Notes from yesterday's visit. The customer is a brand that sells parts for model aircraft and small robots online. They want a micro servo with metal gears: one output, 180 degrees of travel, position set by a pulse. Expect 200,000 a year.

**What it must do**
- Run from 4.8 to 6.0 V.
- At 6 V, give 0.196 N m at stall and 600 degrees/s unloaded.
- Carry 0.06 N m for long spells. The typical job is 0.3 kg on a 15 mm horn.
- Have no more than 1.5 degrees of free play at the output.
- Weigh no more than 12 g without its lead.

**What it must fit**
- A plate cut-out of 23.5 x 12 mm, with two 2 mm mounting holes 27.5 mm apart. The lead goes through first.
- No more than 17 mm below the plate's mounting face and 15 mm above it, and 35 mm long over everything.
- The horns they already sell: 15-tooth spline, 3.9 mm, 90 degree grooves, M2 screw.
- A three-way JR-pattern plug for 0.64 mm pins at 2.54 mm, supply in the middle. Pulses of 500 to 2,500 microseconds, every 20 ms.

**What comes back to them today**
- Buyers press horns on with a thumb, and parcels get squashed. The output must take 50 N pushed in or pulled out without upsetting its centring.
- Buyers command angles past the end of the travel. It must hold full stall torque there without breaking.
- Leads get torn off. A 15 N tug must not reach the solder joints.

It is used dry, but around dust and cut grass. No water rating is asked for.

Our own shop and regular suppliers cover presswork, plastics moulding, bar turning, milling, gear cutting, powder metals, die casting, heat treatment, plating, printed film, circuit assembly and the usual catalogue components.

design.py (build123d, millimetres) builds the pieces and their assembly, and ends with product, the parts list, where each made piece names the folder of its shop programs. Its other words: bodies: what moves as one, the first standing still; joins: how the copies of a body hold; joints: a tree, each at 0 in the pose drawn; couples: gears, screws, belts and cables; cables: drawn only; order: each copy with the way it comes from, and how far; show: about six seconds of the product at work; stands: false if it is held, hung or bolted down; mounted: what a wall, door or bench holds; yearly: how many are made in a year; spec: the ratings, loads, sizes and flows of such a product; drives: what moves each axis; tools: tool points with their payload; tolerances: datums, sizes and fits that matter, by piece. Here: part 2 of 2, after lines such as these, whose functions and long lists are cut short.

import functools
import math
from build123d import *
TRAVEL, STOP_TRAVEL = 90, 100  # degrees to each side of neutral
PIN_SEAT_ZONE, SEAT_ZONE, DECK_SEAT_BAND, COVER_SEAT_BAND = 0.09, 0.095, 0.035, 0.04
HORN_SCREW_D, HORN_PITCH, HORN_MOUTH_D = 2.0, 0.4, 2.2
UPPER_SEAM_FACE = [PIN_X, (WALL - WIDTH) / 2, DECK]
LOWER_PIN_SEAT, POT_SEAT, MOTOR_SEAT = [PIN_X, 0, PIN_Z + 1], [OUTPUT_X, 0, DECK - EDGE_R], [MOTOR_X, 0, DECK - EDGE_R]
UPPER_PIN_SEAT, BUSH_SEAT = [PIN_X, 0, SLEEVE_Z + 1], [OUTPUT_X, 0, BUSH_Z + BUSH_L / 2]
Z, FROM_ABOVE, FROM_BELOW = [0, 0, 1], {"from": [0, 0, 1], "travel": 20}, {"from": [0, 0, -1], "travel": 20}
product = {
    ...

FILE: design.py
    "order": [
        {"put": ["Middle case-1"]},
        {"group": "motor", "steps": [{"put": ["Motor-1", "Motor rotor-1"]}, {"put": ["Motor pinion-1"], **FROM_ABOVE}]},
        {"put": ["@motor"], **FROM_BELOW},
        {"put": ["Potentiometer-1", "Potentiometer shaft-1"], **FROM_BELOW},
        {"put": ["Gear pin-1"], **FROM_ABOVE},
        {"put": ["First gear-1"], **FROM_ABOVE},
        {"put": ["Second gear-1"], **FROM_ABOVE},
        {"put": ["Third gear-1"], **FROM_ABOVE},
        {"group": "output", "steps": [{"put": ["Output gear-1"]}, {"put": ["Stop pin-1"], **FROM_ABOVE}]},
        {"put": ["@output"], **FROM_ABOVE},  # pressed on the flats to a depth stop, with the potentiometer at neutral and an anvil under its spindle
        {"put": ["Control board-1"], **FROM_BELOW},  # it comes with the lead on it; tabs and pins are soldered from the open side
        # Teeth, bores and bush are greased before the cover goes on; the grease is no piece here
        {"group": "top", "steps": [{"put": ["Top cover-1"]}, {"put": ["Output bush-1"], **FROM_BELOW}]},
        {"put": ["@top"], **FROM_ABOVE},
        {"put": ["Plug-1", "Socket-1", "Socket-2", "Socket-3"], **FROM_ABOVE},
        {"group": "bottom", "steps": [{"put": ["Bottom cover-1"]}, {"put": ["Insulating pad-1"], **FROM_ABOVE}]},
        {"put": ["@bottom"], **FROM_BELOW},
        {"put": ["Short screw-1", "Short screw-2", "Long screw-1", "Long screw-2"], **FROM_BELOW},
        {"put": ["Side label-1"], "from": [0, -1, 0], "travel": 10},
        {"put": ["Top label-1"], **FROM_ABOVE},
    ],
    "show": [
        {"move": {"output": TRAVEL}, "seconds": 1},
        {"move": {"output": -TRAVEL}, "seconds": 2},
        {"move": {"output": TRAVEL / 2}, "seconds": 1.5},
        {"move": {"output": -TRAVEL / 3}, "seconds": 1},
        {"move": {"output": 0}, "seconds": 0.5},
    ],
    "tolerances": {
        "Middle case": {"datums": [UPPER_SEAM_FACE, LOWER_PIN_SEAT], "features": [
            {"at": LOWER_PIN_SEAT, "size": [-DECK_SEAT_BAND, DECK_SEAT_BAND], "position": PIN_SEAT_ZONE},
            *({"at": seat, "size": [-DECK_SEAT_BAND, DECK_SEAT_BAND], "position": SEAT_ZONE} for seat in (POT_SEAT, MOTOR_SEAT)),
        ]},
        "Top cover": {"datums": [UPPER_SEAM_FACE, UPPER_PIN_SEAT], "features": [
            {"at": UPPER_PIN_SEAT, "size": [-COVER_SEAT_BAND, COVER_SEAT_BAND], "position": PIN_SEAT_ZONE},
            {"at": BUSH_SEAT, "size": [-COVER_SEAT_BAND, COVER_SEAT_BAND], "position": SEAT_ZONE},
        ]},
    },
    "stands": False,  # in use it is screwed down by its two tabs
    "mounted": ["Top cover-1"],
    "spec": {
        "grams": 12,  # without the lead
        "volts": 6,
        "mates": [["Output gear-1", f"M{HORN_SCREW_D:g}"]],
        "loads": [{"joint": "output", "newton_metres": 0.196}],
    },
}
